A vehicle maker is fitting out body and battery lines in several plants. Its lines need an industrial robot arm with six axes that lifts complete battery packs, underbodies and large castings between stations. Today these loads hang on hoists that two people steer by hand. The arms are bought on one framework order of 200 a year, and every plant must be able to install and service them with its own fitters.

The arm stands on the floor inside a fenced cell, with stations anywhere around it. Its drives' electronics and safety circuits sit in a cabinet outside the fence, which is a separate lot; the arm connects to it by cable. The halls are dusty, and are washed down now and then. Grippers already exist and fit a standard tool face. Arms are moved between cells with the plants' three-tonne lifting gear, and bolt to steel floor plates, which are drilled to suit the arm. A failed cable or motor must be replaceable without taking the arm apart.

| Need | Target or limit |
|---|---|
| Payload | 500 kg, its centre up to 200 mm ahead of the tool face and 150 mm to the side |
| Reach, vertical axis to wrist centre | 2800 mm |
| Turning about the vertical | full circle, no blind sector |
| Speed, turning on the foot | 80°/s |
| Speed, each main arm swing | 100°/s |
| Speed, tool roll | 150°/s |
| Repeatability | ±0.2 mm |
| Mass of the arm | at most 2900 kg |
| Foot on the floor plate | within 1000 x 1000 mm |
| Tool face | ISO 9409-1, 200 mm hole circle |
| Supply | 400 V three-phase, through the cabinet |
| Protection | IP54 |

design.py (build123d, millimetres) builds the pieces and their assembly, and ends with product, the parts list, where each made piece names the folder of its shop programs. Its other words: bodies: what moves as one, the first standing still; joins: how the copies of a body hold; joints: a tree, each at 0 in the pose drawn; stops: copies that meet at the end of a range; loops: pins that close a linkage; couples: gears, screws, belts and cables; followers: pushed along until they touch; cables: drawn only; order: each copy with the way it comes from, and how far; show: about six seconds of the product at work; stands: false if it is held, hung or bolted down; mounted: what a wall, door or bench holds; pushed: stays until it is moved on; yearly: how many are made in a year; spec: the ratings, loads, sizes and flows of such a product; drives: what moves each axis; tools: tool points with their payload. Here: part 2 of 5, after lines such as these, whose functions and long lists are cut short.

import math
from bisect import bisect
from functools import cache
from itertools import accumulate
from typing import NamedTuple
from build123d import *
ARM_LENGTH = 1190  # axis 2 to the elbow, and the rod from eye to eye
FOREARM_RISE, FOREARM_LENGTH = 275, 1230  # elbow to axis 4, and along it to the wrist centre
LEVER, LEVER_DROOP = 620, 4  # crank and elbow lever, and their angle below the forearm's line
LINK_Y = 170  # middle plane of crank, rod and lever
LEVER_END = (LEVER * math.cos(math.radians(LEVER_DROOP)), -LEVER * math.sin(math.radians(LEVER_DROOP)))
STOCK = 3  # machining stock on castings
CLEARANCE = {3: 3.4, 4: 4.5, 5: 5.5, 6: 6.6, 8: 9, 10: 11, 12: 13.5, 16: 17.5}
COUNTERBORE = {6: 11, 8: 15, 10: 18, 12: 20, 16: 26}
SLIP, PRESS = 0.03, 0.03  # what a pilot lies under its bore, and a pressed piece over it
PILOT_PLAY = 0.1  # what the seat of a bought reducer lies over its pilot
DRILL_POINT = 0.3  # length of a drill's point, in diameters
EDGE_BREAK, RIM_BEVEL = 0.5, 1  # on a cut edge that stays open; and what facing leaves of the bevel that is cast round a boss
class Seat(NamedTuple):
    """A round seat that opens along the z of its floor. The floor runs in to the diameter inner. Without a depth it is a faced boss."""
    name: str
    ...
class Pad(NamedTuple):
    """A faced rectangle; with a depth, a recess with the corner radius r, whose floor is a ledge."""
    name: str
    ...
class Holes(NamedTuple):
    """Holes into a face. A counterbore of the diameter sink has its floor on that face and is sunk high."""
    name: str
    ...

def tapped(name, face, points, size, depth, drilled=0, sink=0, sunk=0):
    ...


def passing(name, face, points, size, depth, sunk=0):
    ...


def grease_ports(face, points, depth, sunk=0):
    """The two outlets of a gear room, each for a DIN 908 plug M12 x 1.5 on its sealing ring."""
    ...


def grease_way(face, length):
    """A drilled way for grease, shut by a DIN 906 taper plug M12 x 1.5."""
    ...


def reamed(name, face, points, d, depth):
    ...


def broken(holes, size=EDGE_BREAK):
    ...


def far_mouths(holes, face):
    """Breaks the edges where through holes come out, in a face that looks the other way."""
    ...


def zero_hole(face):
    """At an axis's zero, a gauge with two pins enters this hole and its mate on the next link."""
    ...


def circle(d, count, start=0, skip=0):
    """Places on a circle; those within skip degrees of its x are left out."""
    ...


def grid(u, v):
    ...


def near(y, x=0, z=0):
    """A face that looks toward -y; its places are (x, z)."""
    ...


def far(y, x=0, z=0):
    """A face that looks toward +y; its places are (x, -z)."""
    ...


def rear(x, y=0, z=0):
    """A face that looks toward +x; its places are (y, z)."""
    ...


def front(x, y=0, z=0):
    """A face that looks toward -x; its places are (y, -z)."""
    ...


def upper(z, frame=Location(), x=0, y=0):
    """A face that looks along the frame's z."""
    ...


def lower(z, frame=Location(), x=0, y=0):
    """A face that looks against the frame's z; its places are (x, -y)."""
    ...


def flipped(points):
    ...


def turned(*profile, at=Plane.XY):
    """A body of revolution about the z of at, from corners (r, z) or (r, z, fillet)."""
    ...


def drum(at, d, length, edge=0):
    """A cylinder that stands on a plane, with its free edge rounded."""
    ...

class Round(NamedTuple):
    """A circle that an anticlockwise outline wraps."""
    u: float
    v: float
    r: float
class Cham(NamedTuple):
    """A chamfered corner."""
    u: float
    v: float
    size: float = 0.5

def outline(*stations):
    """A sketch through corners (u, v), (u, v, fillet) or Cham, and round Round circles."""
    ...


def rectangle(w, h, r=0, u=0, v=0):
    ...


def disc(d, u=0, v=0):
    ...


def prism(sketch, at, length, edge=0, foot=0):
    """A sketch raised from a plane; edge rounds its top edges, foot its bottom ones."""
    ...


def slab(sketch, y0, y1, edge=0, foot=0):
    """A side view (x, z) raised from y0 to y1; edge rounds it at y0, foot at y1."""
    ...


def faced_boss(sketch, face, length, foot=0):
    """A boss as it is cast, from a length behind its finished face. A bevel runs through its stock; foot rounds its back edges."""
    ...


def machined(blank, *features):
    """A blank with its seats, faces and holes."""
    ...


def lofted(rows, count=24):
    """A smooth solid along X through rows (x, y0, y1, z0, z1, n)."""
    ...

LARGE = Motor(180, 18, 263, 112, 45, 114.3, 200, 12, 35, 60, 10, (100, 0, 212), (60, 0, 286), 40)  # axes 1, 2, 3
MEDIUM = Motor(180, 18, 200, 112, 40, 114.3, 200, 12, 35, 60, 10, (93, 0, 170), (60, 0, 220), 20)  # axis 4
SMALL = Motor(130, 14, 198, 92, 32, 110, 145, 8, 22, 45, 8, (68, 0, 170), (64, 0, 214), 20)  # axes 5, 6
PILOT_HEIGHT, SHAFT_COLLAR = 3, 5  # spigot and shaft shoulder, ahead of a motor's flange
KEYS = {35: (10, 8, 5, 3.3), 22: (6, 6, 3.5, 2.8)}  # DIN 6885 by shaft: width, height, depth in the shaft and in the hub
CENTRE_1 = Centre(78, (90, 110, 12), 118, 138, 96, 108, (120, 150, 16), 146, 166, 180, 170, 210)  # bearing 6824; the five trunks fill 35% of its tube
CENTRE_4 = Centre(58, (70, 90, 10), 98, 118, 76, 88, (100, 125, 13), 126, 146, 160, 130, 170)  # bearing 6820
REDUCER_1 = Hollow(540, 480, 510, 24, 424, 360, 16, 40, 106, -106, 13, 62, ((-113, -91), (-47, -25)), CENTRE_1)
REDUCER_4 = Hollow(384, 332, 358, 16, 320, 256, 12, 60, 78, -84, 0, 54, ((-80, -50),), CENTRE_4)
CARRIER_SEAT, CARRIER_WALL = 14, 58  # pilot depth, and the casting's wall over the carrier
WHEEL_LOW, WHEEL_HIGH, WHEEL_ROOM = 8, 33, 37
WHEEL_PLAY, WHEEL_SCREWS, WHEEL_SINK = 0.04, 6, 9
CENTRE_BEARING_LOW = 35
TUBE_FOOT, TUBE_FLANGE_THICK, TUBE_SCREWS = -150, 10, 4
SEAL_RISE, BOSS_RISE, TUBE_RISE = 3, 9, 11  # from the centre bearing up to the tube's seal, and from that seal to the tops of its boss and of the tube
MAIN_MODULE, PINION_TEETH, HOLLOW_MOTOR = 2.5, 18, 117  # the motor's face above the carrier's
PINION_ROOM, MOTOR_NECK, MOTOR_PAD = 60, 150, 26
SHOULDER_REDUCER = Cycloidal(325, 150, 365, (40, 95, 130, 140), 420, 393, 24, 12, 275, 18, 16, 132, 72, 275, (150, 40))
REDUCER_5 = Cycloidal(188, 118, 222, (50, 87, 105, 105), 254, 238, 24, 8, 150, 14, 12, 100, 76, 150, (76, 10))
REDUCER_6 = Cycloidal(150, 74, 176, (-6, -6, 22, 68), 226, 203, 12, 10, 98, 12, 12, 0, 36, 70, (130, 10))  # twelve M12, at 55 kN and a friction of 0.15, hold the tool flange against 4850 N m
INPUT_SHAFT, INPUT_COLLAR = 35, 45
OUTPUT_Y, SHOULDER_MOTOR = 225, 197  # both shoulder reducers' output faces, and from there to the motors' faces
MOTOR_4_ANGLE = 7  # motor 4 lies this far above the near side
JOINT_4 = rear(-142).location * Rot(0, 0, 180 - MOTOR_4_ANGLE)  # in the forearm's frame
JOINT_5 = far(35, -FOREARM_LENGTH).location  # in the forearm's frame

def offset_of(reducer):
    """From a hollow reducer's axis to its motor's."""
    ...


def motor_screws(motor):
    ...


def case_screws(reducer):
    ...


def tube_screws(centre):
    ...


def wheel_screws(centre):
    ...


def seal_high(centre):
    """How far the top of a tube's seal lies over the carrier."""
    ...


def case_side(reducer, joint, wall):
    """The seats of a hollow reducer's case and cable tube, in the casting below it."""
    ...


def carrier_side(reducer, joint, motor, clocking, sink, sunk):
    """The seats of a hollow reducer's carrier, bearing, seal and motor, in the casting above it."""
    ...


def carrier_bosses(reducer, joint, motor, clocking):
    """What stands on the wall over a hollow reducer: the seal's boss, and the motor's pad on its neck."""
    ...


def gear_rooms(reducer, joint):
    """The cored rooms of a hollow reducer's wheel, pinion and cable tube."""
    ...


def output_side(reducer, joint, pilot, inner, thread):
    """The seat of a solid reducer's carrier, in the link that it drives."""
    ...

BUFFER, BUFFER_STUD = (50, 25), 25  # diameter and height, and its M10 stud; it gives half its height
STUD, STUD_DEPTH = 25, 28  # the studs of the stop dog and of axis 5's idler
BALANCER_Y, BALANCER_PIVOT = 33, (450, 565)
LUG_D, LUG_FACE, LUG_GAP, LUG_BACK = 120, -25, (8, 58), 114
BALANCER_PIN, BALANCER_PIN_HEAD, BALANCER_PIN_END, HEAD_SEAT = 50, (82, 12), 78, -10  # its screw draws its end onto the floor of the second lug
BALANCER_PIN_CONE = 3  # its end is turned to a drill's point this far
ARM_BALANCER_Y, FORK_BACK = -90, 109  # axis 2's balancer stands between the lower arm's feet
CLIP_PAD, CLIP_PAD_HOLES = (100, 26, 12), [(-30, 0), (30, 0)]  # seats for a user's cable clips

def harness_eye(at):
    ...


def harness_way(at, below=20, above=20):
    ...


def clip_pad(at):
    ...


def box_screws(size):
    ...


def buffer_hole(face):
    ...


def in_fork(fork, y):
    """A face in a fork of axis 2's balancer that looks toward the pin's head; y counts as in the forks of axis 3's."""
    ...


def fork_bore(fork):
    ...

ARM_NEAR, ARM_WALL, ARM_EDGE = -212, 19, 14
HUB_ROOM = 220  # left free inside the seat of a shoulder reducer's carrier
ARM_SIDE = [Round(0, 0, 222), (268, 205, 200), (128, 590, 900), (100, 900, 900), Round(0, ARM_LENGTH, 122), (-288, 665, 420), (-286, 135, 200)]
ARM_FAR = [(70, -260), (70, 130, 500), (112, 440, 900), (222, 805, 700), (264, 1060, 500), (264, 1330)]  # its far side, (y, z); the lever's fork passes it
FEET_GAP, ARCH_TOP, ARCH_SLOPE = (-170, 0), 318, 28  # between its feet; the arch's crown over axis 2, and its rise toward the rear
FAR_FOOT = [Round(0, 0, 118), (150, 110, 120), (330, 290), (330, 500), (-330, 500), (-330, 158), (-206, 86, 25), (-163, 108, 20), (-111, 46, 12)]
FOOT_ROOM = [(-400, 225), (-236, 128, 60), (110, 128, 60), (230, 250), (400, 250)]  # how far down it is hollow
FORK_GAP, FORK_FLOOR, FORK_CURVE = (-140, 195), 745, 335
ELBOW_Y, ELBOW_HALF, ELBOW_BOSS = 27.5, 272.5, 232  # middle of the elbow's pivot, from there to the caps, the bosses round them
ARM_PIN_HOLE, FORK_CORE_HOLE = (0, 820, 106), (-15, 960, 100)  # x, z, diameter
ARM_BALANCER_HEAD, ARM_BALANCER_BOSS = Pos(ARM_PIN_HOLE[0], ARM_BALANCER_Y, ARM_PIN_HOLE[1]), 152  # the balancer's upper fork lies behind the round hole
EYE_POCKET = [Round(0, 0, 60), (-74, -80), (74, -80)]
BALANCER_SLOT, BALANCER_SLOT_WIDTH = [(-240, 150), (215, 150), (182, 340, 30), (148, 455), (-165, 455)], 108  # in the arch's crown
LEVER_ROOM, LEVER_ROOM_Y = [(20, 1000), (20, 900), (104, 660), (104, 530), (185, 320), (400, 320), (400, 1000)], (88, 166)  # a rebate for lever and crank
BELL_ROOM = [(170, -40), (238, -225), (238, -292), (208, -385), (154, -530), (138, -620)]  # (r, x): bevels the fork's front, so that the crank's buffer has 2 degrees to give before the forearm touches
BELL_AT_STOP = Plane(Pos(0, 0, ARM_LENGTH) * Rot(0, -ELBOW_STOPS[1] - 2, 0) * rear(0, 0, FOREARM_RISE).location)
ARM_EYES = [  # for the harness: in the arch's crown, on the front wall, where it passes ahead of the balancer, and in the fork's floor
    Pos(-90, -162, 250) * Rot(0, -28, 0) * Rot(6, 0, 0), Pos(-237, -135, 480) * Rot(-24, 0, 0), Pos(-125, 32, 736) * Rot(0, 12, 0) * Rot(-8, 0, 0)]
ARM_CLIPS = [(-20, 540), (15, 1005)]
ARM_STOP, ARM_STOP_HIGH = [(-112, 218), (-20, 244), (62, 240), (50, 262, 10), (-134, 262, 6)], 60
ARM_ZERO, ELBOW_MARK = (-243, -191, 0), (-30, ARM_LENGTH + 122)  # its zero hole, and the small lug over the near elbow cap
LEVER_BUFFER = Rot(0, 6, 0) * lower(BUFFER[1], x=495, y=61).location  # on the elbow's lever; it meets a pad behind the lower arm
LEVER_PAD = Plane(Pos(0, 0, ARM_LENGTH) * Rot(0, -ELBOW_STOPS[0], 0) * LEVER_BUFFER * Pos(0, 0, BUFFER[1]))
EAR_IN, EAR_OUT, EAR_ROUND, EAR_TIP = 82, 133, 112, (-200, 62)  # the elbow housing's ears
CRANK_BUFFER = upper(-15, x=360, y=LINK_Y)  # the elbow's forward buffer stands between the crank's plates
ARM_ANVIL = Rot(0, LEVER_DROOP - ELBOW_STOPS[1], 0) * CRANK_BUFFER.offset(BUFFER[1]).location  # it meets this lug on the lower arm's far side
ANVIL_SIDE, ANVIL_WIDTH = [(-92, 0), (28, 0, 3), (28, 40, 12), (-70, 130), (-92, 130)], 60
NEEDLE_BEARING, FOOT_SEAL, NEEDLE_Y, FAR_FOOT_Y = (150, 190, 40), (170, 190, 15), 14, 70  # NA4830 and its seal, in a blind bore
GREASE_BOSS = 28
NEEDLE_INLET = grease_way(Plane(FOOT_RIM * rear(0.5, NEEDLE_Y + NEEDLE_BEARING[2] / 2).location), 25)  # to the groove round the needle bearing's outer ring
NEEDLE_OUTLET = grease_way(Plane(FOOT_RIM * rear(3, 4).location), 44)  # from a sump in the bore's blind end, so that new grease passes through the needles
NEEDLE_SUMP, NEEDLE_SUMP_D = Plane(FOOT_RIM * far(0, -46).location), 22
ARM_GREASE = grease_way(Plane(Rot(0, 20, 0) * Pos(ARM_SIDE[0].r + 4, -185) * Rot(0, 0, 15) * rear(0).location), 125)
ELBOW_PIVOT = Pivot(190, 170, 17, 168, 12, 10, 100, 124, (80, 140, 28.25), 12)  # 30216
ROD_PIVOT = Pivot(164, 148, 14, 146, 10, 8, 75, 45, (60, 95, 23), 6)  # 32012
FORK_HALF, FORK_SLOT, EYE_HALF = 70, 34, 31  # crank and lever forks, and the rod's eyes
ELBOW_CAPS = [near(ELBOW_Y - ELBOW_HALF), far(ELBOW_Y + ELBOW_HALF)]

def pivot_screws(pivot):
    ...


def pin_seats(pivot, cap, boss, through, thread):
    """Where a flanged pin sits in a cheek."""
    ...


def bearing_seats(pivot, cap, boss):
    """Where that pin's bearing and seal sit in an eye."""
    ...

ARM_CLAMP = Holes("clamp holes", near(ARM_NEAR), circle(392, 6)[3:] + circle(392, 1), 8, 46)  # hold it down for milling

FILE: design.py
ARM_CLIP_SCREWS = [broken(tapped("clip screws", near(ARM_NEAR - CLIP_PAD[2]), [(x + u, z) for u, _ in CLIP_PAD_HOLES], 10, 18, drilled)) for (x, z), drilled in zip(ARM_CLIPS, (34, 92))]
FORK_CLAMPS = [ARM_CLIP_SCREWS[1], Holes("clamp holes", far(ARM_FAR[-1][0]), flipped(ARM_CLIP_SCREWS[1].points), 8.5, 78)]
ARM_CUTS = [
    ARM_CLAMP, ARM_CLIP_SCREWS[0], *FORK_CLAMPS,
    *output_side(SHOULDER_REDUCER, near(-OUTPUT_Y).location, 4, HUB_ROOM, 32),
    *fork_bore(ARM_BALANCER_HEAD), ARM_GREASE, NEEDLE_INLET, NEEDLE_OUTLET, zero_hole(front(*ARM_ZERO)),
    Seat("foot face", far(FAR_FOOT_Y), 223, 0, NEEDLE_BEARING[1] - 2 * STOCK),
    Seat("needle bearing seat", far(NEEDLE_Y), NEEDLE_BEARING[1] - PRESS, FAR_FOOT_Y - NEEDLE_Y, NEEDLE_BEARING[1] - 14, 1, True),
    *[seat for cap in ELBOW_CAPS for seat in pin_seats(ELBOW_PIVOT, Plane(Pos(0, 0, ARM_LENGTH) * cap.location), ELBOW_BOSS, 105, 23)],
]


def arm_body(wall=0):
    """The lower arm before its forks are cut; with a wall, the room inside."""
    with BuildSketch() as side:
        add(outline(*ARM_SIDE))
        if wall:
            offset(amount=-wall)
    with BuildSketch() as plan:
        add(outline((ARM_NEAR, ARM_FAR[0][1]), *ARM_FAR, (ARM_NEAR, ARM_FAR[-1][1])))
        if wall:
            offset(amount=-wall)
    with BuildPart() as arm:
        add(slab(side.sketch, ARM_NEAR - 10, 300))
        add(prism(plan.sketch, rear(-400), 800), mode=Mode.INTERSECT)
        if not wall:
            sides = [face for face in arm.faces() if abs(face.normal_at().Y) > 0.5]
            fillet([edge for face in sides for edge in face.edges() if sum(edge in other.edges() for other in sides) == 1], ARM_EDGE)
    return arm.part


def arm_forks(wall=0):
    """The gaps of its two forks, widened by a wall."""
    half, middle, slope = (FEET_GAP[1] - FEET_GAP[0]) / 2, sum(FEET_GAP) / 2, math.tan(math.radians(ARCH_SLOPE))
    with BuildPart() as gaps:
        with BuildSketch(rear(-350, middle, ARCH_TOP - half - 350 * slope + wall)):
            Circle(half + wall)
            Rectangle(2 * (half + wall), 800, align=(Align.CENTER, Align.MAX))
        extrude(amount=700 * math.hypot(1, slope), dir=(1, 0, slope))
        with BuildSketch(rear(-350, ELBOW_Y, FORK_FLOOR + FORK_CURVE)):
            Ellipse((FORK_GAP[1] - FORK_GAP[0]) / 2 + wall, FORK_CURVE + wall)
            Rectangle(FORK_GAP[1] - FORK_GAP[0] + 2 * wall, 400, align=(Align.CENTER, Align.MIN))
        extrude(amount=700)
        add(slab(outline(*[(x - wall, z - wall, *rest) for x, z, *rest in LEVER_ROOM]), LEVER_ROOM_Y[0] - wall, LEVER_ROOM_Y[1] + wall))
        add(turned((0, BELL_ROOM[0][1]), *[(r + wall, x) for r, x in BELL_ROOM], (0, BELL_ROOM[-1][1]), at=BELL_AT_STOP))
    return gaps.part


@cache
def arm_casting():
    with BuildPart() as room:
        add(arm_body(ARM_WALL))
        add(arm_forks(ARM_WALL), mode=Mode.SUBTRACT)
        add(slab(rectangle(800, 600, 0, 0, FOOT_ROOM[-1][1] - 300), -300, FEET_GAP[0] + 14), mode=Mode.SUBTRACT)
        add(slab(outline((-400, -400), (400, -400), *FOOT_ROOM[::-1]), -300, 300), mode=Mode.SUBTRACT)
        add([turned((0, -140), (72, -140), (72, -53, 8), (128, -53), (128, 10), (0, 10), at=Plane(Pos(0, 0, ARM_LENGTH) * cap.location)) for cap in ELBOW_CAPS], mode=Mode.SUBTRACT)
    with BuildPart() as beside_foot:
        add(slab(rectangle(640, 600), FEET_GAP[0] / 2, 200))
        add(slab(outline(*FAR_FOOT), FEET_GAP[0], 210), mode=Mode.SUBTRACT)
    with BuildPart() as arm:
        add(arm_body())
        add([arm_forks(), beside_foot.part], mode=Mode.SUBTRACT)
        add(drum(near(ARM_NEAR + 5), SHOULDER_REDUCER.carrier + 32, OUTPUT_Y + 9 + ARM_NEAR, 3))
        add(faced_boss(disc(222), far(FAR_FOOT_Y), 20))
        for cap in ELBOW_CAPS:
            add(drum(Plane(Pos(0, 0, ARM_LENGTH) * cap.location).offset(-70), ELBOW_BOSS, 70 + STOCK, 9))
        add(slab(outline(*ARM_STOP), ARM_NEAR - ARM_STOP_HIGH, ARM_NEAR + 5, 5))
        add([clip_pad(near(ARM_NEAR, x, z)) for x, z in ARM_CLIPS])
        add(slab(rectangle(36, 30, 6, ELBOW_MARK[0], ELBOW_MARK[1] - 6), ARM_NEAR + 4, ARM_NEAR + 40, 3, 3))
        add([drum(LEVER_PAD, BUFFER[0] + 2, 62), ARM_ANVIL * prism(outline(*ANVIL_SIDE), rear(-ANVIL_WIDTH / 2), ANVIL_WIDTH)])
        add([drum(ARM_GREASE.face.offset(-20), GREASE_BOSS - 4, 20, 2), drum(NEEDLE_OUTLET.face.offset(-68), GREASE_BOSS, 68, 2)])
        add(room.part, mode=Mode.SUBTRACT)
        add(drum(far(ARM_NEAR + 10, *ARM_PIN_HOLE[:2]), ARM_BALANCER_BOSS, ARM_BALANCER_Y + FORK_BACK - BALANCER_Y - ARM_NEAR - 10, 12))
        add(drum(in_fork(ARM_BALANCER_HEAD, HEAD_SEAT + 2), ARM_PIN_HOLE[2], 100), mode=Mode.SUBTRACT)
        add(ARM_BALANCER_HEAD * slab(outline(*EYE_POCKET), *(y - BALANCER_Y for y in LUG_GAP)), mode=Mode.SUBTRACT)
        add(slab(outline(*BALANCER_SLOT), ARM_BALANCER_Y - BALANCER_SLOT_WIDTH / 2, ARM_BALANCER_Y + BALANCER_SLOT_WIDTH / 2), mode=Mode.SUBTRACT)
        add(drum(far(FORK_GAP[1] - 60, *FORK_CORE_HOLE[:2]), FORK_CORE_HOLE[2], 82), mode=Mode.SUBTRACT)
        add([harness_eye(eye) for eye in ARM_EYES])
        add([harness_way(eye, *ends) for eye, ends in zip(ARM_EYES, ((150, 70), (20, 20), (30, 30)))], mode=Mode.SUBTRACT)
        add(drum(near(-OUTPUT_Y + 8), HUB_ROOM, 30), mode=Mode.SUBTRACT)
        add([drum(far(NEEDLE_Y - 3), NEEDLE_BEARING[1] - 14, 100), drum(NEEDLE_SUMP, NEEDLE_SUMP_D, NEEDLE_Y)], mode=Mode.SUBTRACT)
    return arm.part


def make_lower_arm():
    return machined(arm_casting(), *ARM_CUTS)


# ---------------------------------------------------------------- crank and rod
HUB_BELL = [(106, FAR_FOOT_Y + 4, 6), (114, 112, 60), (168, 165, 120), (202, 226, 30), (202, 252, 3)]  # (r, y)
JOURNAL_Y, JOURNAL_SPIGOT, JOURNAL_SCREWS = HUB_BELL[0][1], (90, 14), circle(118, 8, 22.5)  # the face, pilot and screws of the steel journal that carries the lower arm's far foot
HUB_CORE, HUB_FLOOR, HUB_WALL = JOURNAL_SPIGOT[0] - 2 * STOCK, 213, 14  # that journal and a wall under the reducer keep grease out of the cored hub
HUB_HOLLOW = [(HUB_CORE / 2, 116, 8), (84, 116, 12), (140, 178, 6), (HUB_ROOM / 2, 178, 6), (HUB_ROOM / 2, HUB_FLOOR - HUB_WALL, 8), (0, HUB_FLOOR - HUB_WALL)]
EYE_RADIUS, EYE_TURN = 191, Rot(0, 24, 0)  # the balancer's pin, and how far it lies ahead of square to the crank
EYE = (EYE_TURN * Pos(0, 0, -EYE_RADIUS)).position
HUB_FORK = [Round(0, -EYE_RADIUS, LUG_D / 2), (38, -82), (4, -88), (-85, -163, 14)]  # both lugs, and the bridge between them
HUB_GUSSET, GUSSET_END = (62, 100), 186  # fills the corner between the far lug's cone and the bell
GUSSET_CORE = (160, 34, 174)  # a finger of the hub's core lightens it: its y, its diameter and its reach
FORK_SWEEP = [(-100, -209), (-100, -280), (100, -280), (100, -78), (16, -142), (-50, -186)]  # left free for the balancer's stem
# The bridge is thin, for the stem swings through 190 degrees. So the pin is pressed into both lugs, and deep into the far one, which bears the balancer's 45 kN by itself.
CRANK_PIN_STEPS, CRANK_PIN_FLOOR, CRANK_PIN_PRESS = (52, 48), 120, 0.04  # its seats in the near and the far lug
BELL_BOSS, BELL_BOSS_D = Plane((-161, 166, 64), z_dir=(-7, -6, 3)), 36
CRANK_ROOT, CRANK_END, CRANK_WEB = 104, 88, 24  # half its depth at the bell and round the pin, and the web under its two plates
CRANK_WAIST = [(190, 130), (330, -20, 60), (440, -30, 80), (590, 100), (590, 130)]  # where its near plate passes the lower arm
CRANK_CAPS = [near(LINK_Y - FORK_HALF, LEVER), far(LINK_Y + FORK_HALF, LEVER)]
CRANK_CLAMPS = [tapped("clamp holes", far(HUB_BELL[-1][1]), circle(374, 3, 60), 8, 16, 70),
                *[Holes("clamp holes", face(LINK_Y + way * FORK_HALF), [(x, way * 80) for x in (300, 480)], 8, FORK_HALF + 2) for face, way in ((near, -1), (far, 1))]]  # hold it down for milling
RIM_MARK = Rot(0, -LEVER_DROOP, 0) * front(-HUB_BELL[-1][0] - 8, 238).location  # at axis 3's zero it stands beside the far drum's lug
# New grease passes between two screws into the room under the carrier, then through reducer 3, and leaves at the motor mount's plugs.
CRANK_GREASE = grease_way(Plane(Rot(0, -47, 0) * Pos(-200, 206) * Rot(0, 24, 0) * Rot(0, 0, 5) * front(0).location), 116)
CRANK_ANVIL = 70  # length of the seat under its buffer
CRANK_CUTS = [
    *CRANK_CLAMPS, CRANK_GREASE, zero_hole(Plane(RIM_MARK)), buffer_hole(CRANK_BUFFER),
    *output_side(SHOULDER_REDUCER, far(OUTPUT_Y).location, HUB_BELL[-1][1] - OUTPUT_Y, HUB_ROOM, 32),
    Seat("journal face", near(JOURNAL_Y), FOOT_SEAL[0] + 16, 0, HUB_CORE),
    Seat("journal seat", near(JOURNAL_Y + JOURNAL_SPIGOT[1] + 2), JOURNAL_SPIGOT[0], JOURNAL_SPIGOT[1] + 2, HUB_CORE, 1, True),
    tapped("journal screws", near(JOURNAL_Y), JOURNAL_SCREWS, 12, 28),
    Seat("balancer pin head", near(HEAD_SEAT, EYE.X, EYE.Z), BALANCER_PIN_HEAD[0] + 4, HEAD_SEAT - LUG_FACE),
    reamed("near pin bore", near(HEAD_SEAT, EYE.X, EYE.Z), [(0, 0)], CRANK_PIN_STEPS[0], LUG_GAP[0] - HEAD_SEAT + 2),
    reamed("far pin bore", near(LUG_GAP[1], EYE.X, EYE.Z), [(0, 0)], CRANK_PIN_STEPS[1], CRANK_PIN_FLOOR - LUG_GAP[1]),
    tapped("balancer pin screw", near(CRANK_PIN_FLOOR, EYE.X, EYE.Z), [(0, 0)], 12, 38),
    *[seat for cap in CRANK_CAPS for seat in pin_seats(ROD_PIVOT, cap, 2 * CRANK_END, FORK_HALF - FORK_SLOT, 18)],
]


def crank_arm():
    """Two plates on a web, with the rod's eye between them."""
    with BuildSketch() as slot:
        add(outline((0, CRANK_WEB + 10 - CRANK_ROOT), (LEVER - 115, CRANK_WEB + 6 - CRANK_END), (LEVER - 115, -120), (LEVER + 120, -120), (LEVER + 120, 130), (0, 130)))
    with BuildPart() as arm:
        add(slab(outline((20, -CRANK_ROOT), Round(LEVER, 0, CRANK_END), (20, CRANK_ROOT)), LINK_Y - FORK_HALF, LINK_Y + FORK_HALF, 5, 5))
        add([faced_boss(disc(2 * CRANK_END + 2), cap, FORK_HALF) for cap in CRANK_CAPS])
        add([slab(slot.sketch, LINK_Y - FORK_SLOT, LINK_Y + FORK_SLOT), slab(outline(*CRANK_WAIST) - disc(2 * CRANK_END + 4, LEVER), LINK_Y - FORK_HALF - 5, LINK_Y)], mode=Mode.SUBTRACT)
        add(prism(rectangle(CRANK_ANVIL, 2 * FORK_SLOT + 4), CRANK_BUFFER.offset(-60), 60))
    return arm.part


@cache
def crank_casting():
    with BuildSketch() as gap:
        add([outline(*FORK_SWEEP), disc(LUG_D - 4, 0, -EYE_RADIUS)])
        fillet([corner for edge in gap.edges().filter_by(GeomType.CIRCLE) for corner in edge.vertices()], 8)
    with BuildPart() as fork:
        add(slab(outline(*HUB_FORK), LUG_FACE, LUG_BACK + 5, 5))
        add(turned((0, LUG_BACK + 5), (LUG_D / 2, LUG_BACK + 5), (52, 152, 60), (8, 234), (0, 234), at=far(0, 0, -EYE_RADIUS)))
        add(slab(rectangle(*HUB_GUSSET, 0, 0, HUB_GUSSET[1] / 2 - EYE_RADIUS), LUG_BACK, GUSSET_END))
        add(slab(gap.sketch, *LUG_GAP, 4, 4), mode=Mode.SUBTRACT)
        add(drum(far(LUG_FACE - 5), 246, HUB_BELL[0][1] + 7 - LUG_FACE), mode=Mode.SUBTRACT)
    with BuildPart() as crank:
        add(turned((0, JOURNAL_Y - STOCK), (FOOT_SEAL[0] / 2 + 4, JOURNAL_Y - STOCK), (FOOT_SEAL[0] / 2 + 6, JOURNAL_Y), *HUB_BELL, (0, HUB_BELL[-1][1]), at=far(0)))
        add([crank_arm(), EYE_TURN * fork.part, drum(BELL_BOSS.offset(-16), BELL_BOSS_D, 20, 3)])
        add([prism(rectangle(22, 30, 3), Plane(RIM_MARK).offset(-15), 15, 2), drum(CRANK_GREASE.face.offset(-28), GREASE_BOSS, 28, 2)])
        add([turned((0, 0), (HUB_CORE / 2, 0), *HUB_HOLLOW, at=far(0)), drum(near(260), HUB_ROOM, 260 - HUB_FLOOR, 4)], mode=Mode.SUBTRACT)
        add(drum(lower(0, EYE_TURN, y=GUSSET_CORE[0]), *GUSSET_CORE[1:], 14), mode=Mode.SUBTRACT)
        add(drum(far(LUG_FACE - 1, EYE.X, EYE.Z), CRANK_PIN_STEPS[1] - 2 * STOCK, CRANK_PIN_FLOOR - LUG_FACE + 1, 6), mode=Mode.SUBTRACT)
    return crank.part


def make_crank():
    return machined(crank_casting(), *CRANK_CUTS)


ROD_EYE, ROD_HALF, ROD_WAIST, ROD_BOW = 150, 26, 80, 16
ROD_BOSSES, ROD_BOSS = [(ROD_BOW, z) for z in (405, 460, 600, 740, 795, 935, 995)], (26, 5)  # seats for a user's cable clips
ROD_CAPS = [face(way * FORK_HALF, 0, z) for z in (0, ARM_LENGTH) for face, way in ((near, -1), (far, 1))]
ROD_CLAMP = broken(tapped("clip screws", near(-ROD_HALF - ROD_BOSS[1]), ROD_BOSSES, 8, 16, 2 * ROD_HALF + ROD_BOSS[1] + 2))
ROD_CUTS = [ROD_CLAMP, far_mouths(ROD_CLAMP, far(ROD_HALF)), *[seat for cap in ROD_CAPS for seat in bearing_seats(ROD_PIVOT, cap, ROD_EYE - 16)]]


@cache
def rod_casting():
    waist = [(ROD_BOW + way * ROD_WAIST / 2, ARM_LENGTH / 2 + way * k * 190, 2000) for way in (1, -1) for k in (-1, 1)]
    with BuildPart() as rod:
        add(slab(outline(Round(0, 0, ROD_EYE / 2), *waist[:2], Round(0, ARM_LENGTH, ROD_EYE / 2), *waist[2:]), -ROD_HALF, ROD_HALF, 7, 7))
        add([faced_boss(disc(ROD_EYE - 16), cap.offset(EYE_HALF - FORK_HALF), EYE_HALF) for cap in ROD_CAPS])
        add([drum(near(0, x, z), ROD_BOSS[0], ROD_HALF + ROD_BOSS[1], 2) for x, z in ROD_BOSSES])
        add([drum(near(50, 0, z), ROD_PIVOT.bearing[1] - 14, 100) for z in (0, ARM_LENGTH)], mode=Mode.SUBTRACT)
    return rod.part


def make_rod():
    return machined(rod_casting(), *ROD_CUTS)


# ---------------------------------------------------------------- elbow housing
BARREL_D, BARREL_BORE, BARREL_FRONT = 410, 378, -220
BARREL_MOUTH = (392, 44)  # its bore round the reducer's flange, and how deep
EAR_FRONT = [(-45, 150, 50), (-82, 262), (EAR_TIP[0], 262), (*EAR_TIP, 25)]
LEVER_ROUND = 90
LEVER_PLATE, LEVER_KNEE = 50, (489, 112)
LEVER_SIDE = [(10, -100), (330, -72, 600), Round(*LEVER_END, LEVER_ROUND - 2), (440, 50, 30), (60, 85, 60), (-45, 140, 40), (-84, 178), (-150, 178), (-150, 100)]
BRACE = [(487, 100), (345, 290, 400), (130, 430, 300), (-138, 385, 20), (-138, 292), (-80, 292), (100, 355, 230), (265, 245, 330), (418, 70), (487, 70)]  # from the lever's fork up to the barrel
BRACE_Y = (153, 191)  # clear of the carrier's screws
LEVER_FORK = [(462, -98, 15), Round(*LEVER_END, LEVER_ROUND - 1), (LEVER_KNEE[0], LEVER_KNEE[1] - 4, 30), (415, 104, 15)]
LEVER_SLOT = [(250, -200), (800, -200), (800, 130), (640, 130), (560, 35, 20), (400, 60), (300, -50)]
LEVER_STOP = [*[(corner.X, corner.Z, 6) for corner in ((LEVER_BUFFER * Pos(u, 0)).position for u in (-33, 30))], (534, 45, 20), (520, 108, 30), (447, 100, 30)]
BRIDGE, BRIDGE_TOP = (75, 140), 92
BOX_4, BOX_4_SIZE = Pos(107, 0, BRIDGE_TOP), (76, 110, 64)  # distribution box
HOUSING_EYE, EYE_HANGER = Pos(24, 20, 38) * Rot(0, 24, 0), [(46, 20), (66, 12, 6), (116, 56), (78, 70)]  # holds the harness close to the elbow's axis, and hangs from the bridge
NECK_COLLAR = (168, 12)  # under motor 4's pad
HOUSING_JOINT = Pos(0, 0, FOREARM_RISE) * JOINT_4
LEVER_CAPS = [near(LINK_Y - FORK_HALF, *LEVER_END), far(LINK_Y + FORK_HALF, *LEVER_END)]
HOUSING_VENT = Holes("vent holes", rear(JOINT_4.position.X + CARRIER_WALL, 0, FOREARM_RISE), [circle(360, 18)[k] for k in (2, 4, 6, 13, 14)], 8, 30)
VENT_MOUTHS = broken(HOUSING_VENT._replace(name="vent mouths", depth=4), 2)  # deep enough to break them all round, on the barrel's rounded edge
EAR_FACE = ELBOW_HALF - ELBOW_PIVOT.shoulder + ELBOW_PIVOT.seal  # from the pivot's middle to the mouth of each bearing seat
HOUSING_CUTS = [
    HOUSING_VENT, VENT_MOUTHS,
    *carrier_side(REDUCER_4, HOUSING_JOINT, MEDIUM, MOTOR_4_ANGLE, COUNTERBORE[REDUCER_4.carrier_screw], 44),
    *[seat for cap in ELBOW_CAPS for seat in bearing_seats(ELBOW_PIVOT, cap, 190)],
    *[seat for cap in LEVER_CAPS for seat in pin_seats(ROD_PIVOT, cap, 2 * LEVER_ROUND - 4, FORK_HALF - FORK_SLOT, 18)],
    tapped("distribution box", upper(0, BOX_4), box_screws(BOX_4_SIZE), 6, 14),
    buffer_hole(Plane(LEVER_BUFFER)), zero_hole(near(-BARREL_D / 2 - 20, BARREL_FRONT + 24, FOREARM_RISE)),
]


def stop_lug(x0, x1, angle, r, width=56, high=26):
    """A lug on a barrel about x, at an angle above the near side."""
    return prism(rectangle(high + 20, width, 5, -r - high / 2 + 10), rear(x0).rotated((-angle, 0, 0)), x1 - x0, 3, 3)


@cache
def housing_casting():
    axis, carrier = rear(0, 0, FOREARM_RISE), JOINT_4.position.X
    ear, lever_face = outline(Round(0, 0, EAR_ROUND), (BRIDGE[1], -40, 30), (BRIDGE[1], BRIDGE_TOP, 15), (40, BRIDGE_TOP + 8, 40), *EAR_FRONT), LINK_Y - FORK_HALF
    with BuildPart() as housing:
        add(turned((0, BARREL_FRONT), (BARREL_D / 2, BARREL_FRONT, 4), (BARREL_D / 2, carrier + CARRIER_WALL, 30), (0, carrier + CARRIER_WALL), at=axis))
        add([slab(ear, EAR_IN, EAR_OUT, 0, 8), slab(ear, -EAR_OUT, -EAR_IN, 8)])
        add([slab(outline(*LEVER_SIDE), lever_face, lever_face + LEVER_PLATE), slab(outline(*BRACE), *BRACE_Y)])
        add(slab(outline(*LEVER_FORK), lever_face + 1, LINK_Y + FORK_HALF, 0, 5))
        add(slab(outline((BRIDGE[0], 50, 10), (BRIDGE[1] - 2, 50, 10), (BRIDGE[1] - 2, BRIDGE_TOP), (BRIDGE[0], BRIDGE_TOP)), -EAR_IN - 1, EAR_OUT - 2))
        add(slab(outline((-197, 46, 6), (-100, 70, 15), (-90, 140), (-197, 140)), -EAR_IN - 2, EAR_IN + 2))
        add(drum(near(-EAR_IN - 10), 190, EAR_FACE - ELBOW_Y - EAR_IN - 10 + STOCK))
        add(drum(far(EAR_IN + 10), 190, EAR_FACE + ELBOW_Y - EAR_IN - 10 + STOCK))
        add([faced_boss(disc(2 * LEVER_ROUND - 8), cap, 12) for cap in LEVER_CAPS])
        add(slab(outline(*LEVER_STOP), LEVER_BUFFER.position.Y - BUFFER[0] / 2 - 4, lever_face + 5, 4))
        add(carrier_bosses(REDUCER_4, HOUSING_JOINT, MEDIUM, MOTOR_4_ANGLE))
        add(drum(lower(HOLLOW_MOTOR - MOTOR_PAD, HOUSING_JOINT, offset_of(REDUCER_4)), *NECK_COLLAR, 3))
        add([harness_eye(HOUSING_EYE), slab(outline(*EYE_HANGER), HOUSING_EYE.position.Y - 14, HOUSING_EYE.position.Y + 14)])
        add(harness_way(HOUSING_EYE), mode=Mode.SUBTRACT)
        add(Pos(0, 0, FOREARM_RISE) * stop_lug(BARREL_FRONT + 2, BARREL_FRONT + 45, 0, BARREL_D / 2, 30, 20))  # zero mark
        add(slab(outline(*LEVER_SLOT), LINK_Y - FORK_SLOT, LINK_Y + FORK_SLOT), mode=Mode.SUBTRACT)
        add(turned((0, BARREL_FRONT - 5), (BARREL_MOUTH[0] / 2, BARREL_FRONT - 5), (BARREL_MOUTH[0] / 2, BARREL_FRONT + BARREL_MOUTH[1]),
                   (BARREL_BORE / 2, BARREL_FRONT + BARREL_MOUTH[1] + 14), (BARREL_BORE / 2, carrier + 34, 7), (REDUCER_4.carrier / 2 + 13, carrier + 34, 7),
                   (REDUCER_4.carrier / 2 + 12, carrier - CARRIER_SEAT), (0, carrier - CARRIER_SEAT), at=axis), mode=Mode.SUBTRACT)
        add(gear_rooms(REDUCER_4, HOUSING_JOINT), mode=Mode.SUBTRACT)
        add([drum(floor, ELBOW_PIVOT.bearing[1] - 14, 110) for floor in (near(-EAR_IN - 7), far(EAR_IN + 14))], mode=Mode.SUBTRACT)
    return housing.part


def make_elbow_housing():
    return machined(housing_casting(), *HOUSING_CUTS)


# ---------------------------------------------------------------- forearm
FOREARM_ROWS = [(-1400, -140, 215, -152, 152, 5), (-1230, -140, 215, -152, 152, 5), (-1080, -140, 215, -145, 145, 5), (-935, -140, 205, -139, 139, 4.5), (-820, -138, 180, -134, 134, 3.4),
                (-700, -133, 140, -131, 131, 2.2), (-620, -134, 134, -134, 134, 2), (-530, -149, 149, -149, 149, 2), (-450, -180, 180, -180, 180, 2), (-385, -202, 202, -202, 202, 2),
                (-330, -206, 206, -206, 206, 2), (-280, -206, 206, -206, 206, 2)]
FOREARM_ROOM = [(-860, -92, 98, -100, 100, 3), (-780, -100, 104, -110, 110, 2.5), (-700, -113, 118, -114, 114, 2.1), (-620, -117, 117, -117, 117, 2), (-530, -131, 131, -131, 131, 2),
                (-450, -161, 161, -161, 161, 2), (-385, -184, 184, -184, 184, 2), (-316, -186, 186, -186, 186, 2)]
BELL_RING, BELL_RING_FRONT = 418, -290
CHEEK_FACE, JOINT_FACE, NOSE = 100, 155, 148  # the cheek's two faces, and its radius about axis 5
SCOOP = [(-1450, CHEEK_FACE), (-1030, CHEEK_FACE, 90), (-900, -22, 400), (-790, -108, 300), (-690, -146), (-690, -300), (-1450, -300)]  # the open near side, (x, y)
POCKET, POCKET_END = (-1036, 102), -790
FAR_WINDOW = (-752, 0, 84)
OVAL_PAD, OVAL_PAD_AT = (196, 124, 52), (-160, -610, 4)
SCOOP_BOSS = (-132, -752, 4)
GEARS_5, MODULE_5, GEAR_5_Y, GEAR_5_WIDTH = (72, 68, 28), 2.5, 159, 24  # teeth of wheel, idler and pinion
IDLER_X = -FOREARM_LENGTH + MODULE_5 * (GEARS_5[0] + GEARS_5[1]) / 2
MOTOR_5_X = IDLER_X + MODULE_5 * (GEARS_5[1] + GEARS_5[2]) / 2
PLATE_5, PLATE_5_CORNER, PLATE_5_Y, PLATE_5_THICK, PLATE_5_LEDGE = (196, 168), 30, 120, 18, 17

PLATE_5_SCREWS = grid(89, 45) + grid(45, 75)
IDLER_BEARING = (25, 52, 20.6)  # 3205
COVER_END, COVER_HALF = MOTOR_5_X + 132, 132
COVER_SIDE = [Round(-FOREARM_LENGTH, 0, NOSE - 2), (COVER_END, -COVER_HALF + 4, 72), (COVER_END, COVER_HALF - 4, 72)]
NOSE_BEVEL = (5, 260)  # round the joint face, beside the cover: how deep it may run, and how far back from axis 5
NOSE_SCREWS = [(u - FOREARM_LENGTH, v) for u, v in circle(274, 8)[2:7]]
FLANK_SCREWS = [(x, way * z) for x, z in ((-1120, 128), (-1010, 123), (-900, 118), (MOTOR_5_X + 119, 45)) for way in (1, -1)]
COVER_SCREWS = NOSE_SCREWS + FLANK_SCREWS
FOREARM_LUGS, FOREARM_LUG_X, FOREARM_LUG_CIRCLE = (0, 55, 135, 205), (-286, -230), 444  # stop and zero lugs on its ring
MARK_LUGS = [(-FOREARM_LENGTH + 10, way * (NOSE + 12)) for way in (1, -1)]  # zero marks of axis 5
TILT_STOP, TILT_STOP_AT, TILT_STOP_HIGH, TILT_STOP_ANGLE = (36, 20), (168, 94), 12, 117  # two lugs on the cheek stand in the way of the wrist's web, just beyond its range
CLAMP_RIB, CLAMP_RIB_THICK, CLAMP_RIB_D, RIB_WINDOWS = -586, 16, 256, (60, 160)  # across the neck; it holds the leads' clamp grommet
FOREARM_GREASE = grease_way(far(BELL_RING / 2, -278), 58)  # new grease passes from here through reducer 4, and leaves at the elbow housing's plugs
FOREARM_CUTS = [
    FOREARM_GREASE, zero_hole(near(-BELL_RING / 2 - 24, -270)), zero_hole(lower(-NOSE - 24, x=-FOREARM_LENGTH, y=CHEEK_FACE + 15)),
    broken(tapped("lug screws", rear(FOREARM_LUG_X[1]), [circle(FOREARM_LUG_CIRCLE, 1, 180 - angle)[0] for angle in FOREARM_LUGS], 8, 16)),
    broken(Holes("mark holes", near(CHEEK_FACE + 0.5), MARK_LUGS, 6.8, 34)),
    broken(tapped("clip screws", near(SCOOP_BOSS[0]), [(SCOOP_BOSS[1], SCOOP_BOSS[2] + v) for v in (-22, 22)], 8, 14, 36)),
    *[tapped("lifting eye", Plane(Rot(-angle, 0, 0) * near(-207, -330).location), [(0, 0)], 12, 32, 36) for angle in (-28, -108)],
    *case_side(REDUCER_4, JOINT_4, 0),
    Pad("joint face", far(JOINT_FACE, -1070), 700, 330),
    Seat("case seat", upper(REDUCER_5.levels[1], JOINT_5), REDUCER_5.case + 4, JOINT_FACE - JOINT_5.position.Y - REDUCER_5.levels[1], REDUCER_5.spigot - 2 * STOCK),
    Seat("case pilot", far(CHEEK_FACE - 1, -FOREARM_LENGTH), REDUCER_5.spigot + PILOT_PLAY, JOINT_5.position.Y + REDUCER_5.levels[1] - CHEEK_FACE + 1, REDUCER_5.spigot + PILOT_PLAY, 1, True),
    Pad("motor plate seat", far(PLATE_5_Y, MOTOR_5_X), PLATE_5[0] + 0.1, PLATE_5[1] + 0.1, JOINT_FACE - PLATE_5_Y, PLATE_5_CORNER, PLATE_5_LEDGE),
    Seat("idler stud bore", far(JOINT_FACE - STUD_DEPTH - 3, IDLER_X), STUD, STUD_DEPTH + 3, 0, 0.5, True),
    tapped("case screws", upper(REDUCER_5.levels[1], JOINT_5), case_screws(REDUCER_5), REDUCER_5.case_screw, 25, 30),
    tapped("motor plate screws", far(PLATE_5_Y, MOTOR_5_X), PLATE_5_SCREWS, 6, 12),
    tapped("cover screws", far(JOINT_FACE), COVER_SCREWS, 8, 18),
]


@cache
def forearm_casting():
    window = FAR_WINDOW[2] / 2
    with BuildPart() as beyond_nose:
        add(slab(rectangle(300, 400, 0, -FOREARM_LENGTH - 150), -300, 300))
        add(drum(near(310, -FOREARM_LENGTH), 2 * NOSE + 1, 620), mode=Mode.SUBTRACT)
    with BuildPart() as beside_cover:  # bevels the joint face where it would stand out round the cover's nose
        add(prism(rectangle(2 * NOSE_BEVEL[1], 400, 0, -FOREARM_LENGTH), far(JOINT_FACE - NOSE_BEVEL[0]), NOSE_BEVEL[0] + STOCK + 1))
        with BuildSketch(far(JOINT_FACE - NOSE_BEVEL[0])):
            add(outline(*COVER_SIDE))
            offset(amount=NOSE_BEVEL[0])
        extrude(amount=NOSE_BEVEL[0] + STOCK + 2, taper=45, mode=Mode.SUBTRACT)
    with BuildPart() as rib:
        with BuildSketch(rear(CLAMP_RIB)):
            Circle(CLAMP_RIB_D / 2)
            Circle(CENTRE_4.way / 2, mode=Mode.SUBTRACT)
            with PolarLocations(RIB_WINDOWS[1] / 2, 4, 45):
                Circle(RIB_WINDOWS[0] / 2, mode=Mode.SUBTRACT)
        extrude(amount=CLAMP_RIB_THICK)
    with BuildPart() as forearm:
        add(lofted(FOREARM_ROWS, 30))
        add([beyond_nose.part, beside_cover.part, prism(outline(*SCOOP), upper(-250), 500), slab(rectangle(900, 500, 0, -1100), JOINT_FACE + STOCK, 300)], mode=Mode.SUBTRACT)
        add(faced_boss(rectangle(200, 2 * COVER_HALF - 2, 72, COVER_END - 100), far(JOINT_FACE), JOINT_FACE - CHEEK_FACE - 6))
        add(turned((0, BELL_RING_FRONT), (BELL_RING / 2, BELL_RING_FRONT, 4), (BELL_RING / 2, JOINT_4.position.X + REDUCER_4.seat, 3), (REDUCER_4.case / 2 + 1, JOINT_4.position.X + REDUCER_4.seat),
                   (REDUCER_4.case / 2 + 1, JOINT_4.position.X + REDUCER_4.seat + STOCK), (0, JOINT_4.position.X + REDUCER_4.seat + STOCK), at=rear(0)))
        add([stop_lug(*FOREARM_LUG_X, angle, BELL_RING / 2, 60 if angle == 0 else 30, 24) for angle in FOREARM_LUGS])
        add(prism(rectangle(*OVAL_PAD), near(-100, *OVAL_PAD_AT[1:]), -100 - OVAL_PAD_AT[0], 5))
        add(prism(rectangle(28, 76, 13), near(-110, *SCOOP_BOSS[1:]), -110 - SCOOP_BOSS[0], 3))
        add([slab(rectangle(36, 44, 6, x, z - math.copysign(10, z)), CHEEK_FACE + 0.5, CHEEK_FACE + 30) for x, z in MARK_LUGS])
        for way in (1, -1):
            lug = rectangle(*TILT_STOP, 4, -TILT_STOP_AT[0], -way * TILT_STOP_AT[1])
            add(Pos(-FOREARM_LENGTH, 0) * Rot(0, -way * TILT_STOP_ANGLE, 0) * slab(lug, CHEEK_FACE - TILT_STOP_HIGH, CHEEK_FACE + 5, 2))
        add(lofted(FOREARM_ROOM, 16) - rib.part, mode=Mode.SUBTRACT)
        add(slab(outline((POCKET[0], -POCKET[1], 12), (POCKET_END, -POCKET[1], 98), (POCKET_END, POCKET[1], 98), (POCKET[0], POCKET[1], 12)), -300, CHEEK_FACE), mode=Mode.SUBTRACT)
        add(prism(rectangle(*(size - 2 * PLATE_5_LEDGE for size in PLATE_5), 10), far(CHEEK_FACE - 110, MOTOR_5_X), 200), mode=Mode.SUBTRACT)
        add(turned((0, -95), (window, -95), (window, -RIM_BEVEL), (window + RIM_BEVEL + STOCK + 1, STOCK + 1), (0, STOCK + 1), at=far(JOINT_FACE, *FAR_WINDOW[:2])), mode=Mode.SUBTRACT)
        add(drum(upper(TUBE_FOOT + 4, JOINT_4), REDUCER_4.spigot - 20, 100), mode=Mode.SUBTRACT)
        add(drum(upper(TUBE_FOOT - 40, JOINT_4), CENTRE_4.way, 60), mode=Mode.SUBTRACT)
    return forearm.part


def make_forearm():
    return machined(forearm_casting(), *FOREARM_CUTS)


# ---------------------------------------------------------------- wrist body
WRIST_BARREL, WRIST_FRONT, WRIST_BACK = 242, -253, -185
WRIST_HUB, WRIST_HUB_Y, WRIST_CORE = 250, (-4, 96), 90
GEARS_6, MODULE_6, WHEEL_6_X, WHEEL_6_WIDTH = (60, 20), 2, -192, 22  # teeth of wheel and pinion
MOTOR_6 = rear(-95, -MODULE_6 * sum(GEARS_6) / 2)
GUIDE_SCREWS = [(0, 114), (-82, 79)]  # of the upper cable guide
NEAR_CASE_SCREWS = [(y, z) for y, z in case_screws(REDUCER_6) if y < 0 and abs(z) > SMALL.frame / 2]  # their holes run through, and hold it down for milling
WRIST_THROUGH = tapped("near case screws", front(WRIST_FRONT), NEAR_CASE_SCREWS, REDUCER_6.case_screw, 22, WRIST_BACK - WRIST_FRONT + 1)
WRIST_PORTS = grease_ports(far(WRIST_HUB_Y[1] - 6), [(-162, way * 45) for way in (1, -1)], 22, 6)
WRIST_GREASE = grease_way(rear(WRIST_HUB / 2, JOINT_5.position.Y - 11), 86)  # new grease passes between two screws into the hub's core, through reducer 5, and leaves at the gear cover's plugs
NECK_RIB, NECK_RIB_THICK, NECK_RIB_ANGLES = [(20, -92), (41, -92), (61, -17), (20, -17)], 9, (90, 160, 200, 270)  # gussets along motor 6's neck
TIE_RELIEF = (34, 40, 5, 3, 80)  # sunk 3 into the hub, behind the upper guide's cable ties
WRIST_CUTS = [
    WRIST_THROUGH, WRIST_PORTS, WRIST_GREASE, tapped("guide screws", near(WRIST_HUB_Y[0]), GUIDE_SCREWS + flipped(GUIDE_SCREWS), 8, 18),
    Seat("case clearance", far(80), REDUCER_5.spigot + 5, WRIST_HUB_Y[1] - 80, REDUCER_5.carrier - 2 * STOCK),
    *output_side(REDUCER_5, far(JOINT_5.position.Y).location, 80 - JOINT_5.position.Y, WRIST_CORE, 24),
    zero_hole(lower(-WRIST_HUB / 2, y=60)), zero_hole(upper(WRIST_BARREL / 2, x=WRIST_FRONT + 18)),
    Seat("case face", front(WRIST_FRONT), WRIST_BARREL + 6, 0, REDUCER_6.spigot - 2 * STOCK),
    Seat("case pilot", front(-199), REDUCER_6.spigot + PILOT_PLAY, -199 - WRIST_FRONT, 120, 1, True),
    Pad("motor face", MOTOR_6, SMALL.frame - 4, SMALL.frame + 4),
    Seat("motor pilot", MOTOR_6.offset(-6), SMALL.pilot, 6, 50, 0.5, True),
    tapped("case screws", front(WRIST_FRONT), [at for at in case_screws(REDUCER_6) if at not in NEAR_CASE_SCREWS], REDUCER_6.case_screw, 22),
    tapped("motor screws", MOTOR_6, motor_screws(SMALL), SMALL.screw, 21, 25),
]


@cache
def wrist_casting():
    r = WRIST_BARREL / 2
    with BuildPart() as web:
        add(drum(rear(WRIST_BACK - 10), WRIST_BARREL - 2, -WRIST_BACK + 10))
        add(slab(rectangle(500, 400), WRIST_HUB_Y[0] + 1, WRIST_HUB_Y[1] - 1), mode=Mode.INTERSECT)
    with BuildPart() as web_room:
        add(drum(rear(WRIST_BACK), WRIST_BARREL - 44, -WRIST_BACK - 40))
        add(slab(rectangle(500, 400) - disc(WRIST_HUB - 4), WRIST_HUB_Y[0] + 24, WRIST_HUB_Y[1] - 24), mode=Mode.INTERSECT)
    with BuildPart() as wrist:
        add(turned((0, WRIST_FRONT - STOCK), Cham(r, WRIST_FRONT - STOCK, STOCK + RIM_BEVEL), (r, WRIST_BACK, 8), (82, WRIST_BACK, 6), (74, -142, 15), (0, -142), at=rear(0)))
        add(prism(outline((-220, 130), (-198, WRIST_HUB_Y[1]), (0, WRIST_HUB_Y[1]), (0, 130)), upper(-150), 300), mode=Mode.SUBTRACT)
        add(web.part)
        add(slab(disc(WRIST_HUB), *WRIST_HUB_Y, 4, 3))
        add(turned((0, -105), (38, -105), (42, -50, 40), (60, -16), (0, -16), at=MOTOR_6))
        add(faced_boss(rectangle(SMALL.frame - 6, SMALL.frame, 12), MOTOR_6, 18, 3))
        add([MOTOR_6.location * Rot(0, 0, angle) * slab(outline(*NECK_RIB), -NECK_RIB_THICK / 2, NECK_RIB_THICK / 2) for angle in NECK_RIB_ANGLES])
        add(slab(rectangle(*TIE_RELIEF), WRIST_HUB_Y[0] - 1, WRIST_HUB_Y[0] + 3), mode=Mode.SUBTRACT)
        add([drum(front(MOTOR_6.origin.X - 10, MOTOR_6.origin.Y + y, z), 20, 24, 4) for y, z in motor_screws(SMALL)])
        add(turned((0, -205), (66, -205), (66, -165, 4), (26, -165), (26, -159), (13, -159), (13, -150), (0, -150), at=rear(0)), mode=Mode.SUBTRACT)
        add(turned((0, -110), (25, -110), (25, 10), (0, 10), at=MOTOR_6), mode=Mode.SUBTRACT)
        add([drum(near(JOINT_5.position.Y + 10), WRIST_CORE, 28, 10), web_room.part], mode=Mode.SUBTRACT)
    return wrist.part


def make_wrist_body():
    return machined(wrist_casting(), *WRIST_CUTS)


# ---------------------------------------------------------------- gears
PRESSURE_ANGLE, BACKLASH = 20, 0.15
WHEEL_HUB, PINION_SLEEVE = 4, 52  # the wall of a centre wheel's hub; the diameter of the drive pinion's
INPUT_HUB = (56, 36)  # diameter and length


def tip_radius(module, count):
    return module * (count / 2 + 1)


def tooth_gaps(module, count):
    """What the hob takes from a blank; the gap lies on +x."""
    pitch, pressure = module * count / 2, math.radians(PRESSURE_ANGLE)
    base, root, out = pitch * math.cos(pressure), pitch - 1.25 * module, tip_radius(module, count) + 0.2

    def flank(r, way):
        roll = math.acos(min(base / r, 1))
        half = (math.pi * module / 2 + BACKLASH) / (2 * pitch) - (math.tan(pressure) - pressure) + (math.tan(roll) - roll)
        return r * math.cos(half), way * r * math.sin(half)

    foot = max(base, root + 0.22 * module)
    with BuildSketch() as gap:
        with BuildLine():
            for way in (1, -1):
                ThreePointArc(flank(foot, way), flank((foot + out) / 2, way), flank(out, way))
            ThreePointArc(flank(foot, 1), (root - 0.05, 0), flank(foot, -1))
            Polyline(flank(out, 1), (out + 1, 0), flank(out, -1))
        make_face()
    return gap.sketch


class Gear(NamedTuple):
    """A turned blank with teeth between two heights, and a DIN 6885 keyway for a shaft between two others."""
    module: float
    teeth: int
    span: tuple
    profile: list
    shaft: float = 0
    keyway: tuple = ()
    holes: tuple = ()


def cut_gear(gear):
    gap = prism(tooth_gaps(gear.module, gear.teeth), upper(gear.span[0]), gear.span[1] - gear.span[0])
    with BuildPart() as piece:
        add(machined(turned(*gear.profile), *gear.holes))
        if gear.shaft:
            width, _, _, deep = KEYS[gear.shaft]
            with BuildSketch(Plane.XY.offset(gear.keyway[0])):
                Rectangle(gear.shaft / 2 + deep, width, align=(Align.MIN, Align.CENTER))
            extrude(amount=gear.keyway[1] - gear.keyway[0], mode=Mode.SUBTRACT)
        with PolarLocations(0, gear.teeth, 180 / gear.teeth):
            add(gap, mode=Mode.SUBTRACT)
    return piece.part


def centre_wheel(reducer):
    """The wheel on a hollow reducer's centre gear; its hub carries the bearing's inner ring."""
    centre = reducer.centre
    r, bore, hub = tip_radius(MAIN_MODULE, reducer.teeth), (centre.bearing[0] + WHEEL_PLAY) / 2, centre.bearing[0] / 2 + WHEEL_HUB
    profile = [Cham(bore, WHEEL_LOW), Cham(r, WHEEL_LOW, 1), Cham(r, WHEEL_HIGH, 1), (hub, WHEEL_HIGH, 0.8), (hub, CENTRE_BEARING_LOW), Cham(bore, CENTRE_BEARING_LOW)]
    holes = (passing("wheel screws", upper(WHEEL_HIGH - WHEEL_SINK), wheel_screws(centre), 8, WHEEL_HIGH - WHEEL_SINK - WHEEL_LOW + 1, WHEEL_SINK + 1),
             Holes("puller holes", upper(WHEEL_HIGH), circle(centre.puller_circle, 3, 30), 8, WHEEL_HIGH - WHEEL_LOW + 1))
    return Gear(MAIN_MODULE, reducer.teeth, (WHEEL_LOW, WHEEL_HIGH), profile, holes=holes)


def shaft_pinion(motor, module, count, span, sleeve, neck):
    """A pinion that a draw screw pulls onto a motor's shaft; z = 0 is the motor's flange face."""
    r, bore, floor = tip_radius(module, count), motor.shaft / 2, -motor.shaft_length - 1
    relief, seat = bore + KEYS[motor.shaft][3] + 0.7, span[0] + motor.shaft_screw + 1
    waist = [Cham(sleeve / 2, floor - 3.5, 1), (neck / 2, floor - 3.5, 2), (neck / 2, span[1], 2)] if neck < sleeve else [(sleeve / 2, span[1], 0.8)]
    profile = [Cham(bore, -SHAFT_COLLAR), Cham(sleeve / 2, -SHAFT_COLLAR), *waist, (r, span[1]), Cham(r, span[0], 1),
               (COUNTERBORE[motor.shaft_screw] / 2, span[0]), (COUNTERBORE[motor.shaft_screw] / 2, seat), (CLEARANCE[motor.shaft_screw] / 2, seat),
               (CLEARANCE[motor.shaft_screw] / 2, floor), (relief, floor), (relief, floor + 4), (bore, floor + 4)]
    return Gear(module, count, span, profile, motor.shaft, (floor + 4, -SHAFT_COLLAR))


def keyed_wheel(module, count, width):
    """A wheel for a reducer's input shaft; its hub reaches into the reducer, and gives the key its length."""
    r, bore, (hub, long) = tip_radius(module, count), INPUT_SHAFT / 2, INPUT_HUB
    return Gear(module, count, (0, width), [Cham(bore, 0), Cham(r, 0, 1), Cham(r, width, 1), (hub / 2, width, 0.8), Cham(hub / 2, long), Cham(bore, long)], INPUT_SHAFT, (0, long))


IDLER_BORE, IDLER_SHOULDER, IDLER_HUB = IDLER_BEARING[1] - PRESS / 2, 2, (70, 30)  # the bearing's outer ring is pressed onto a shoulder, and a circlip holds it there
CIRCLIP_GROOVE, CIRCLIP_Z = (55, 2.15), IDLER_SHOULDER + IDLER_BEARING[2]  # for DIN 472 52 x 2
WHEEL_1, WHEEL_4 = centre_wheel(REDUCER_1), centre_wheel(REDUCER_4)
DRIVE_PINION = shaft_pinion(LARGE, MAIN_MODULE, PINION_TEETH, (-110, -84), PINION_SLEEVE, 37)
PINION_6 = shaft_pinion(SMALL, MODULE_6, GEARS_6[1], (-99, -73), 33, 33)
WHEEL_5, WHEEL_6 = keyed_wheel(MODULE_5, GEARS_5[0], GEAR_5_WIDTH), keyed_wheel(MODULE_6, GEARS_6[0], WHEEL_6_WIDTH)
PINION_5 = shaft_pinion(SMALL, MODULE_5, GEARS_5[2], (PLATE_5_Y - GEAR_5_Y - GEAR_5_WIDTH, PLATE_5_Y - GEAR_5_Y), 44, 44)
IDLER = Gear(MODULE_5, GEARS_5[1], (0, GEAR_5_WIDTH), [
    (IDLER_BEARING[1] / 2 - 3, 0), Cham(tip_radius(MODULE_5, GEARS_5[1]), 0, 1), Cham(tip_radius(MODULE_5, GEARS_5[1]), GEAR_5_WIDTH, 1),
    (IDLER_HUB[0] / 2, GEAR_5_WIDTH, 0.8), Cham(IDLER_HUB[0] / 2, IDLER_HUB[1]), Cham(IDLER_BORE / 2, IDLER_HUB[1]), (IDLER_BORE / 2, IDLER_SHOULDER), (IDLER_BEARING[1] / 2 - 3, IDLER_SHOULDER)])


def make_wheel_1():
    return cut_gear(WHEEL_1)


def make_wheel_4():
    return cut_gear(WHEEL_4)


def make_drive_pinion():
    return cut_gear(DRIVE_PINION)


def make_pinion_5():
    return cut_gear(PINION_5)


def make_idler():
    with BuildPart() as idler:
        add(cut_gear(IDLER))
        add(drum(upper(CIRCLIP_Z), *CIRCLIP_GROOVE), mode=Mode.SUBTRACT)
    return idler.part


def make_wheel_5():
    return cut_gear(WHEEL_5)


def make_pinion_6():
    return cut_gear(PINION_6)


def make_wheel_6():
    return cut_gear(WHEEL_6)


# ---------------------------------------------------------------- turned pieces
TUBE_TRACK = 30  # this much of a cable tube's top is ground for the seal


def tube_top(centre):
    return seal_high(centre) + TUBE_RISE


def tube_profile(centre):
    bore, r, flange, shoulder, top = centre.way / 2, centre.seal[0] / 2, centre.tube_flange / 2, TUBE_FOOT + TUBE_FLANGE_THICK, tube_top(centre)
    return [Cham(bore, TUBE_FOOT, 2), Cham(flange, TUBE_FOOT), Cham(flange, shoulder), (r + 0.5, shoulder, 1),
            (r + 0.5, top - TUBE_TRACK - 1), (r, top - TUBE_TRACK), (r, top - 4), (r - 1.5, top), Cham(bore, top, 2)]


def tube_holes(centre):
    return passing("flange holes", upper(TUBE_FOOT + TUBE_FLANGE_THICK), tube_screws(centre), 8, TUBE_FLANGE_THICK + 1)


def make_base_cable_tube():
    return machined(turned(*tube_profile(CENTRE_1)), tube_holes(CENTRE_1))


def make_cable_tube():
    return machined(turned(*tube_profile(CENTRE_4)), tube_holes(CENTRE_4))


SHIM = 1  # between each pin and its cone, picked in steps of 0.1 to set the preload
CONE_SLIP = 0.01  # the journal slides in its cone, so the pin comes out alone when the shim is changed


def pin_profile(pivot):
    bore, width = pivot.bearing[0] - CONE_SLIP, pivot.bearing[2]
    end, lip, shoulder = -pivot.shoulder - math.floor(width - 0.5), -pivot.screw, SHIM - pivot.shoulder
    return [(0, 0), Cham(pivot.cap / 2, 0, 1), (pivot.cap / 2, lip), Cham(pivot.lip / 2, lip), Cham(pivot.lip / 2, -pivot.sunk), ((pivot.shank - SLIP) / 2, -pivot.sunk, 0.8),
            Cham((pivot.shank - SLIP) / 2, shoulder), (bore / 2, shoulder, 0.6), Cham(bore / 2, end, 1), (0, end)]


def pin_holes(pivot):
    return passing("cap holes", upper(-pivot.screw), pivot_screws(pivot), pivot.screw, pivot.sunk - pivot.screw + 1, pivot.screw + 1)


def jacking_holes(pivot):
    """Two of the cap's screws, turned in here, draw the pin."""
    through = pivot.sunk - pivot.screw + 4
    return tapped("jacking holes", upper(-pivot.screw), circle(pivot.circle, 2, 180 / pivot.screws), pivot.screw, through, through + 4, COUNTERBORE[pivot.screw], pivot.screw + 1)


def make_elbow_pin():
    return machined(turned(*pin_profile(ELBOW_PIVOT)), pin_holes(ELBOW_PIVOT), jacking_holes(ELBOW_PIVOT))


def make_rod_pin():
    return machined(turned(*pin_profile(ROD_PIVOT)), pin_holes(ROD_PIVOT), jacking_holes(ROD_PIVOT))


PIN_HEAD_Y, PIN_SCREW_SEAT = HEAD_SEAT - 1, -14
BALANCER_PIN_PROFILE = [
    (COUNTERBORE[12] / 2, BALANCER_PIN_HEAD[1]), Cham(BALANCER_PIN_HEAD[0] / 2, BALANCER_PIN_HEAD[1], 1), Cham(BALANCER_PIN_HEAD[0] / 2, 0), ((BALANCER_PIN - SLIP) / 2, 0, 0.8),
    ((BALANCER_PIN - SLIP) / 2, PIN_HEAD_Y - BALANCER_PIN_END + BALANCER_PIN_CONE), (BALANCER_PIN / 2 - BALANCER_PIN_CONE / (2 * DRILL_POINT), PIN_HEAD_Y - BALANCER_PIN_END),
    (CLEARANCE[12] / 2, PIN_HEAD_Y - BALANCER_PIN_END), (CLEARANCE[12] / 2, PIN_SCREW_SEAT), (COUNTERBORE[12] / 2, PIN_SCREW_SEAT)]
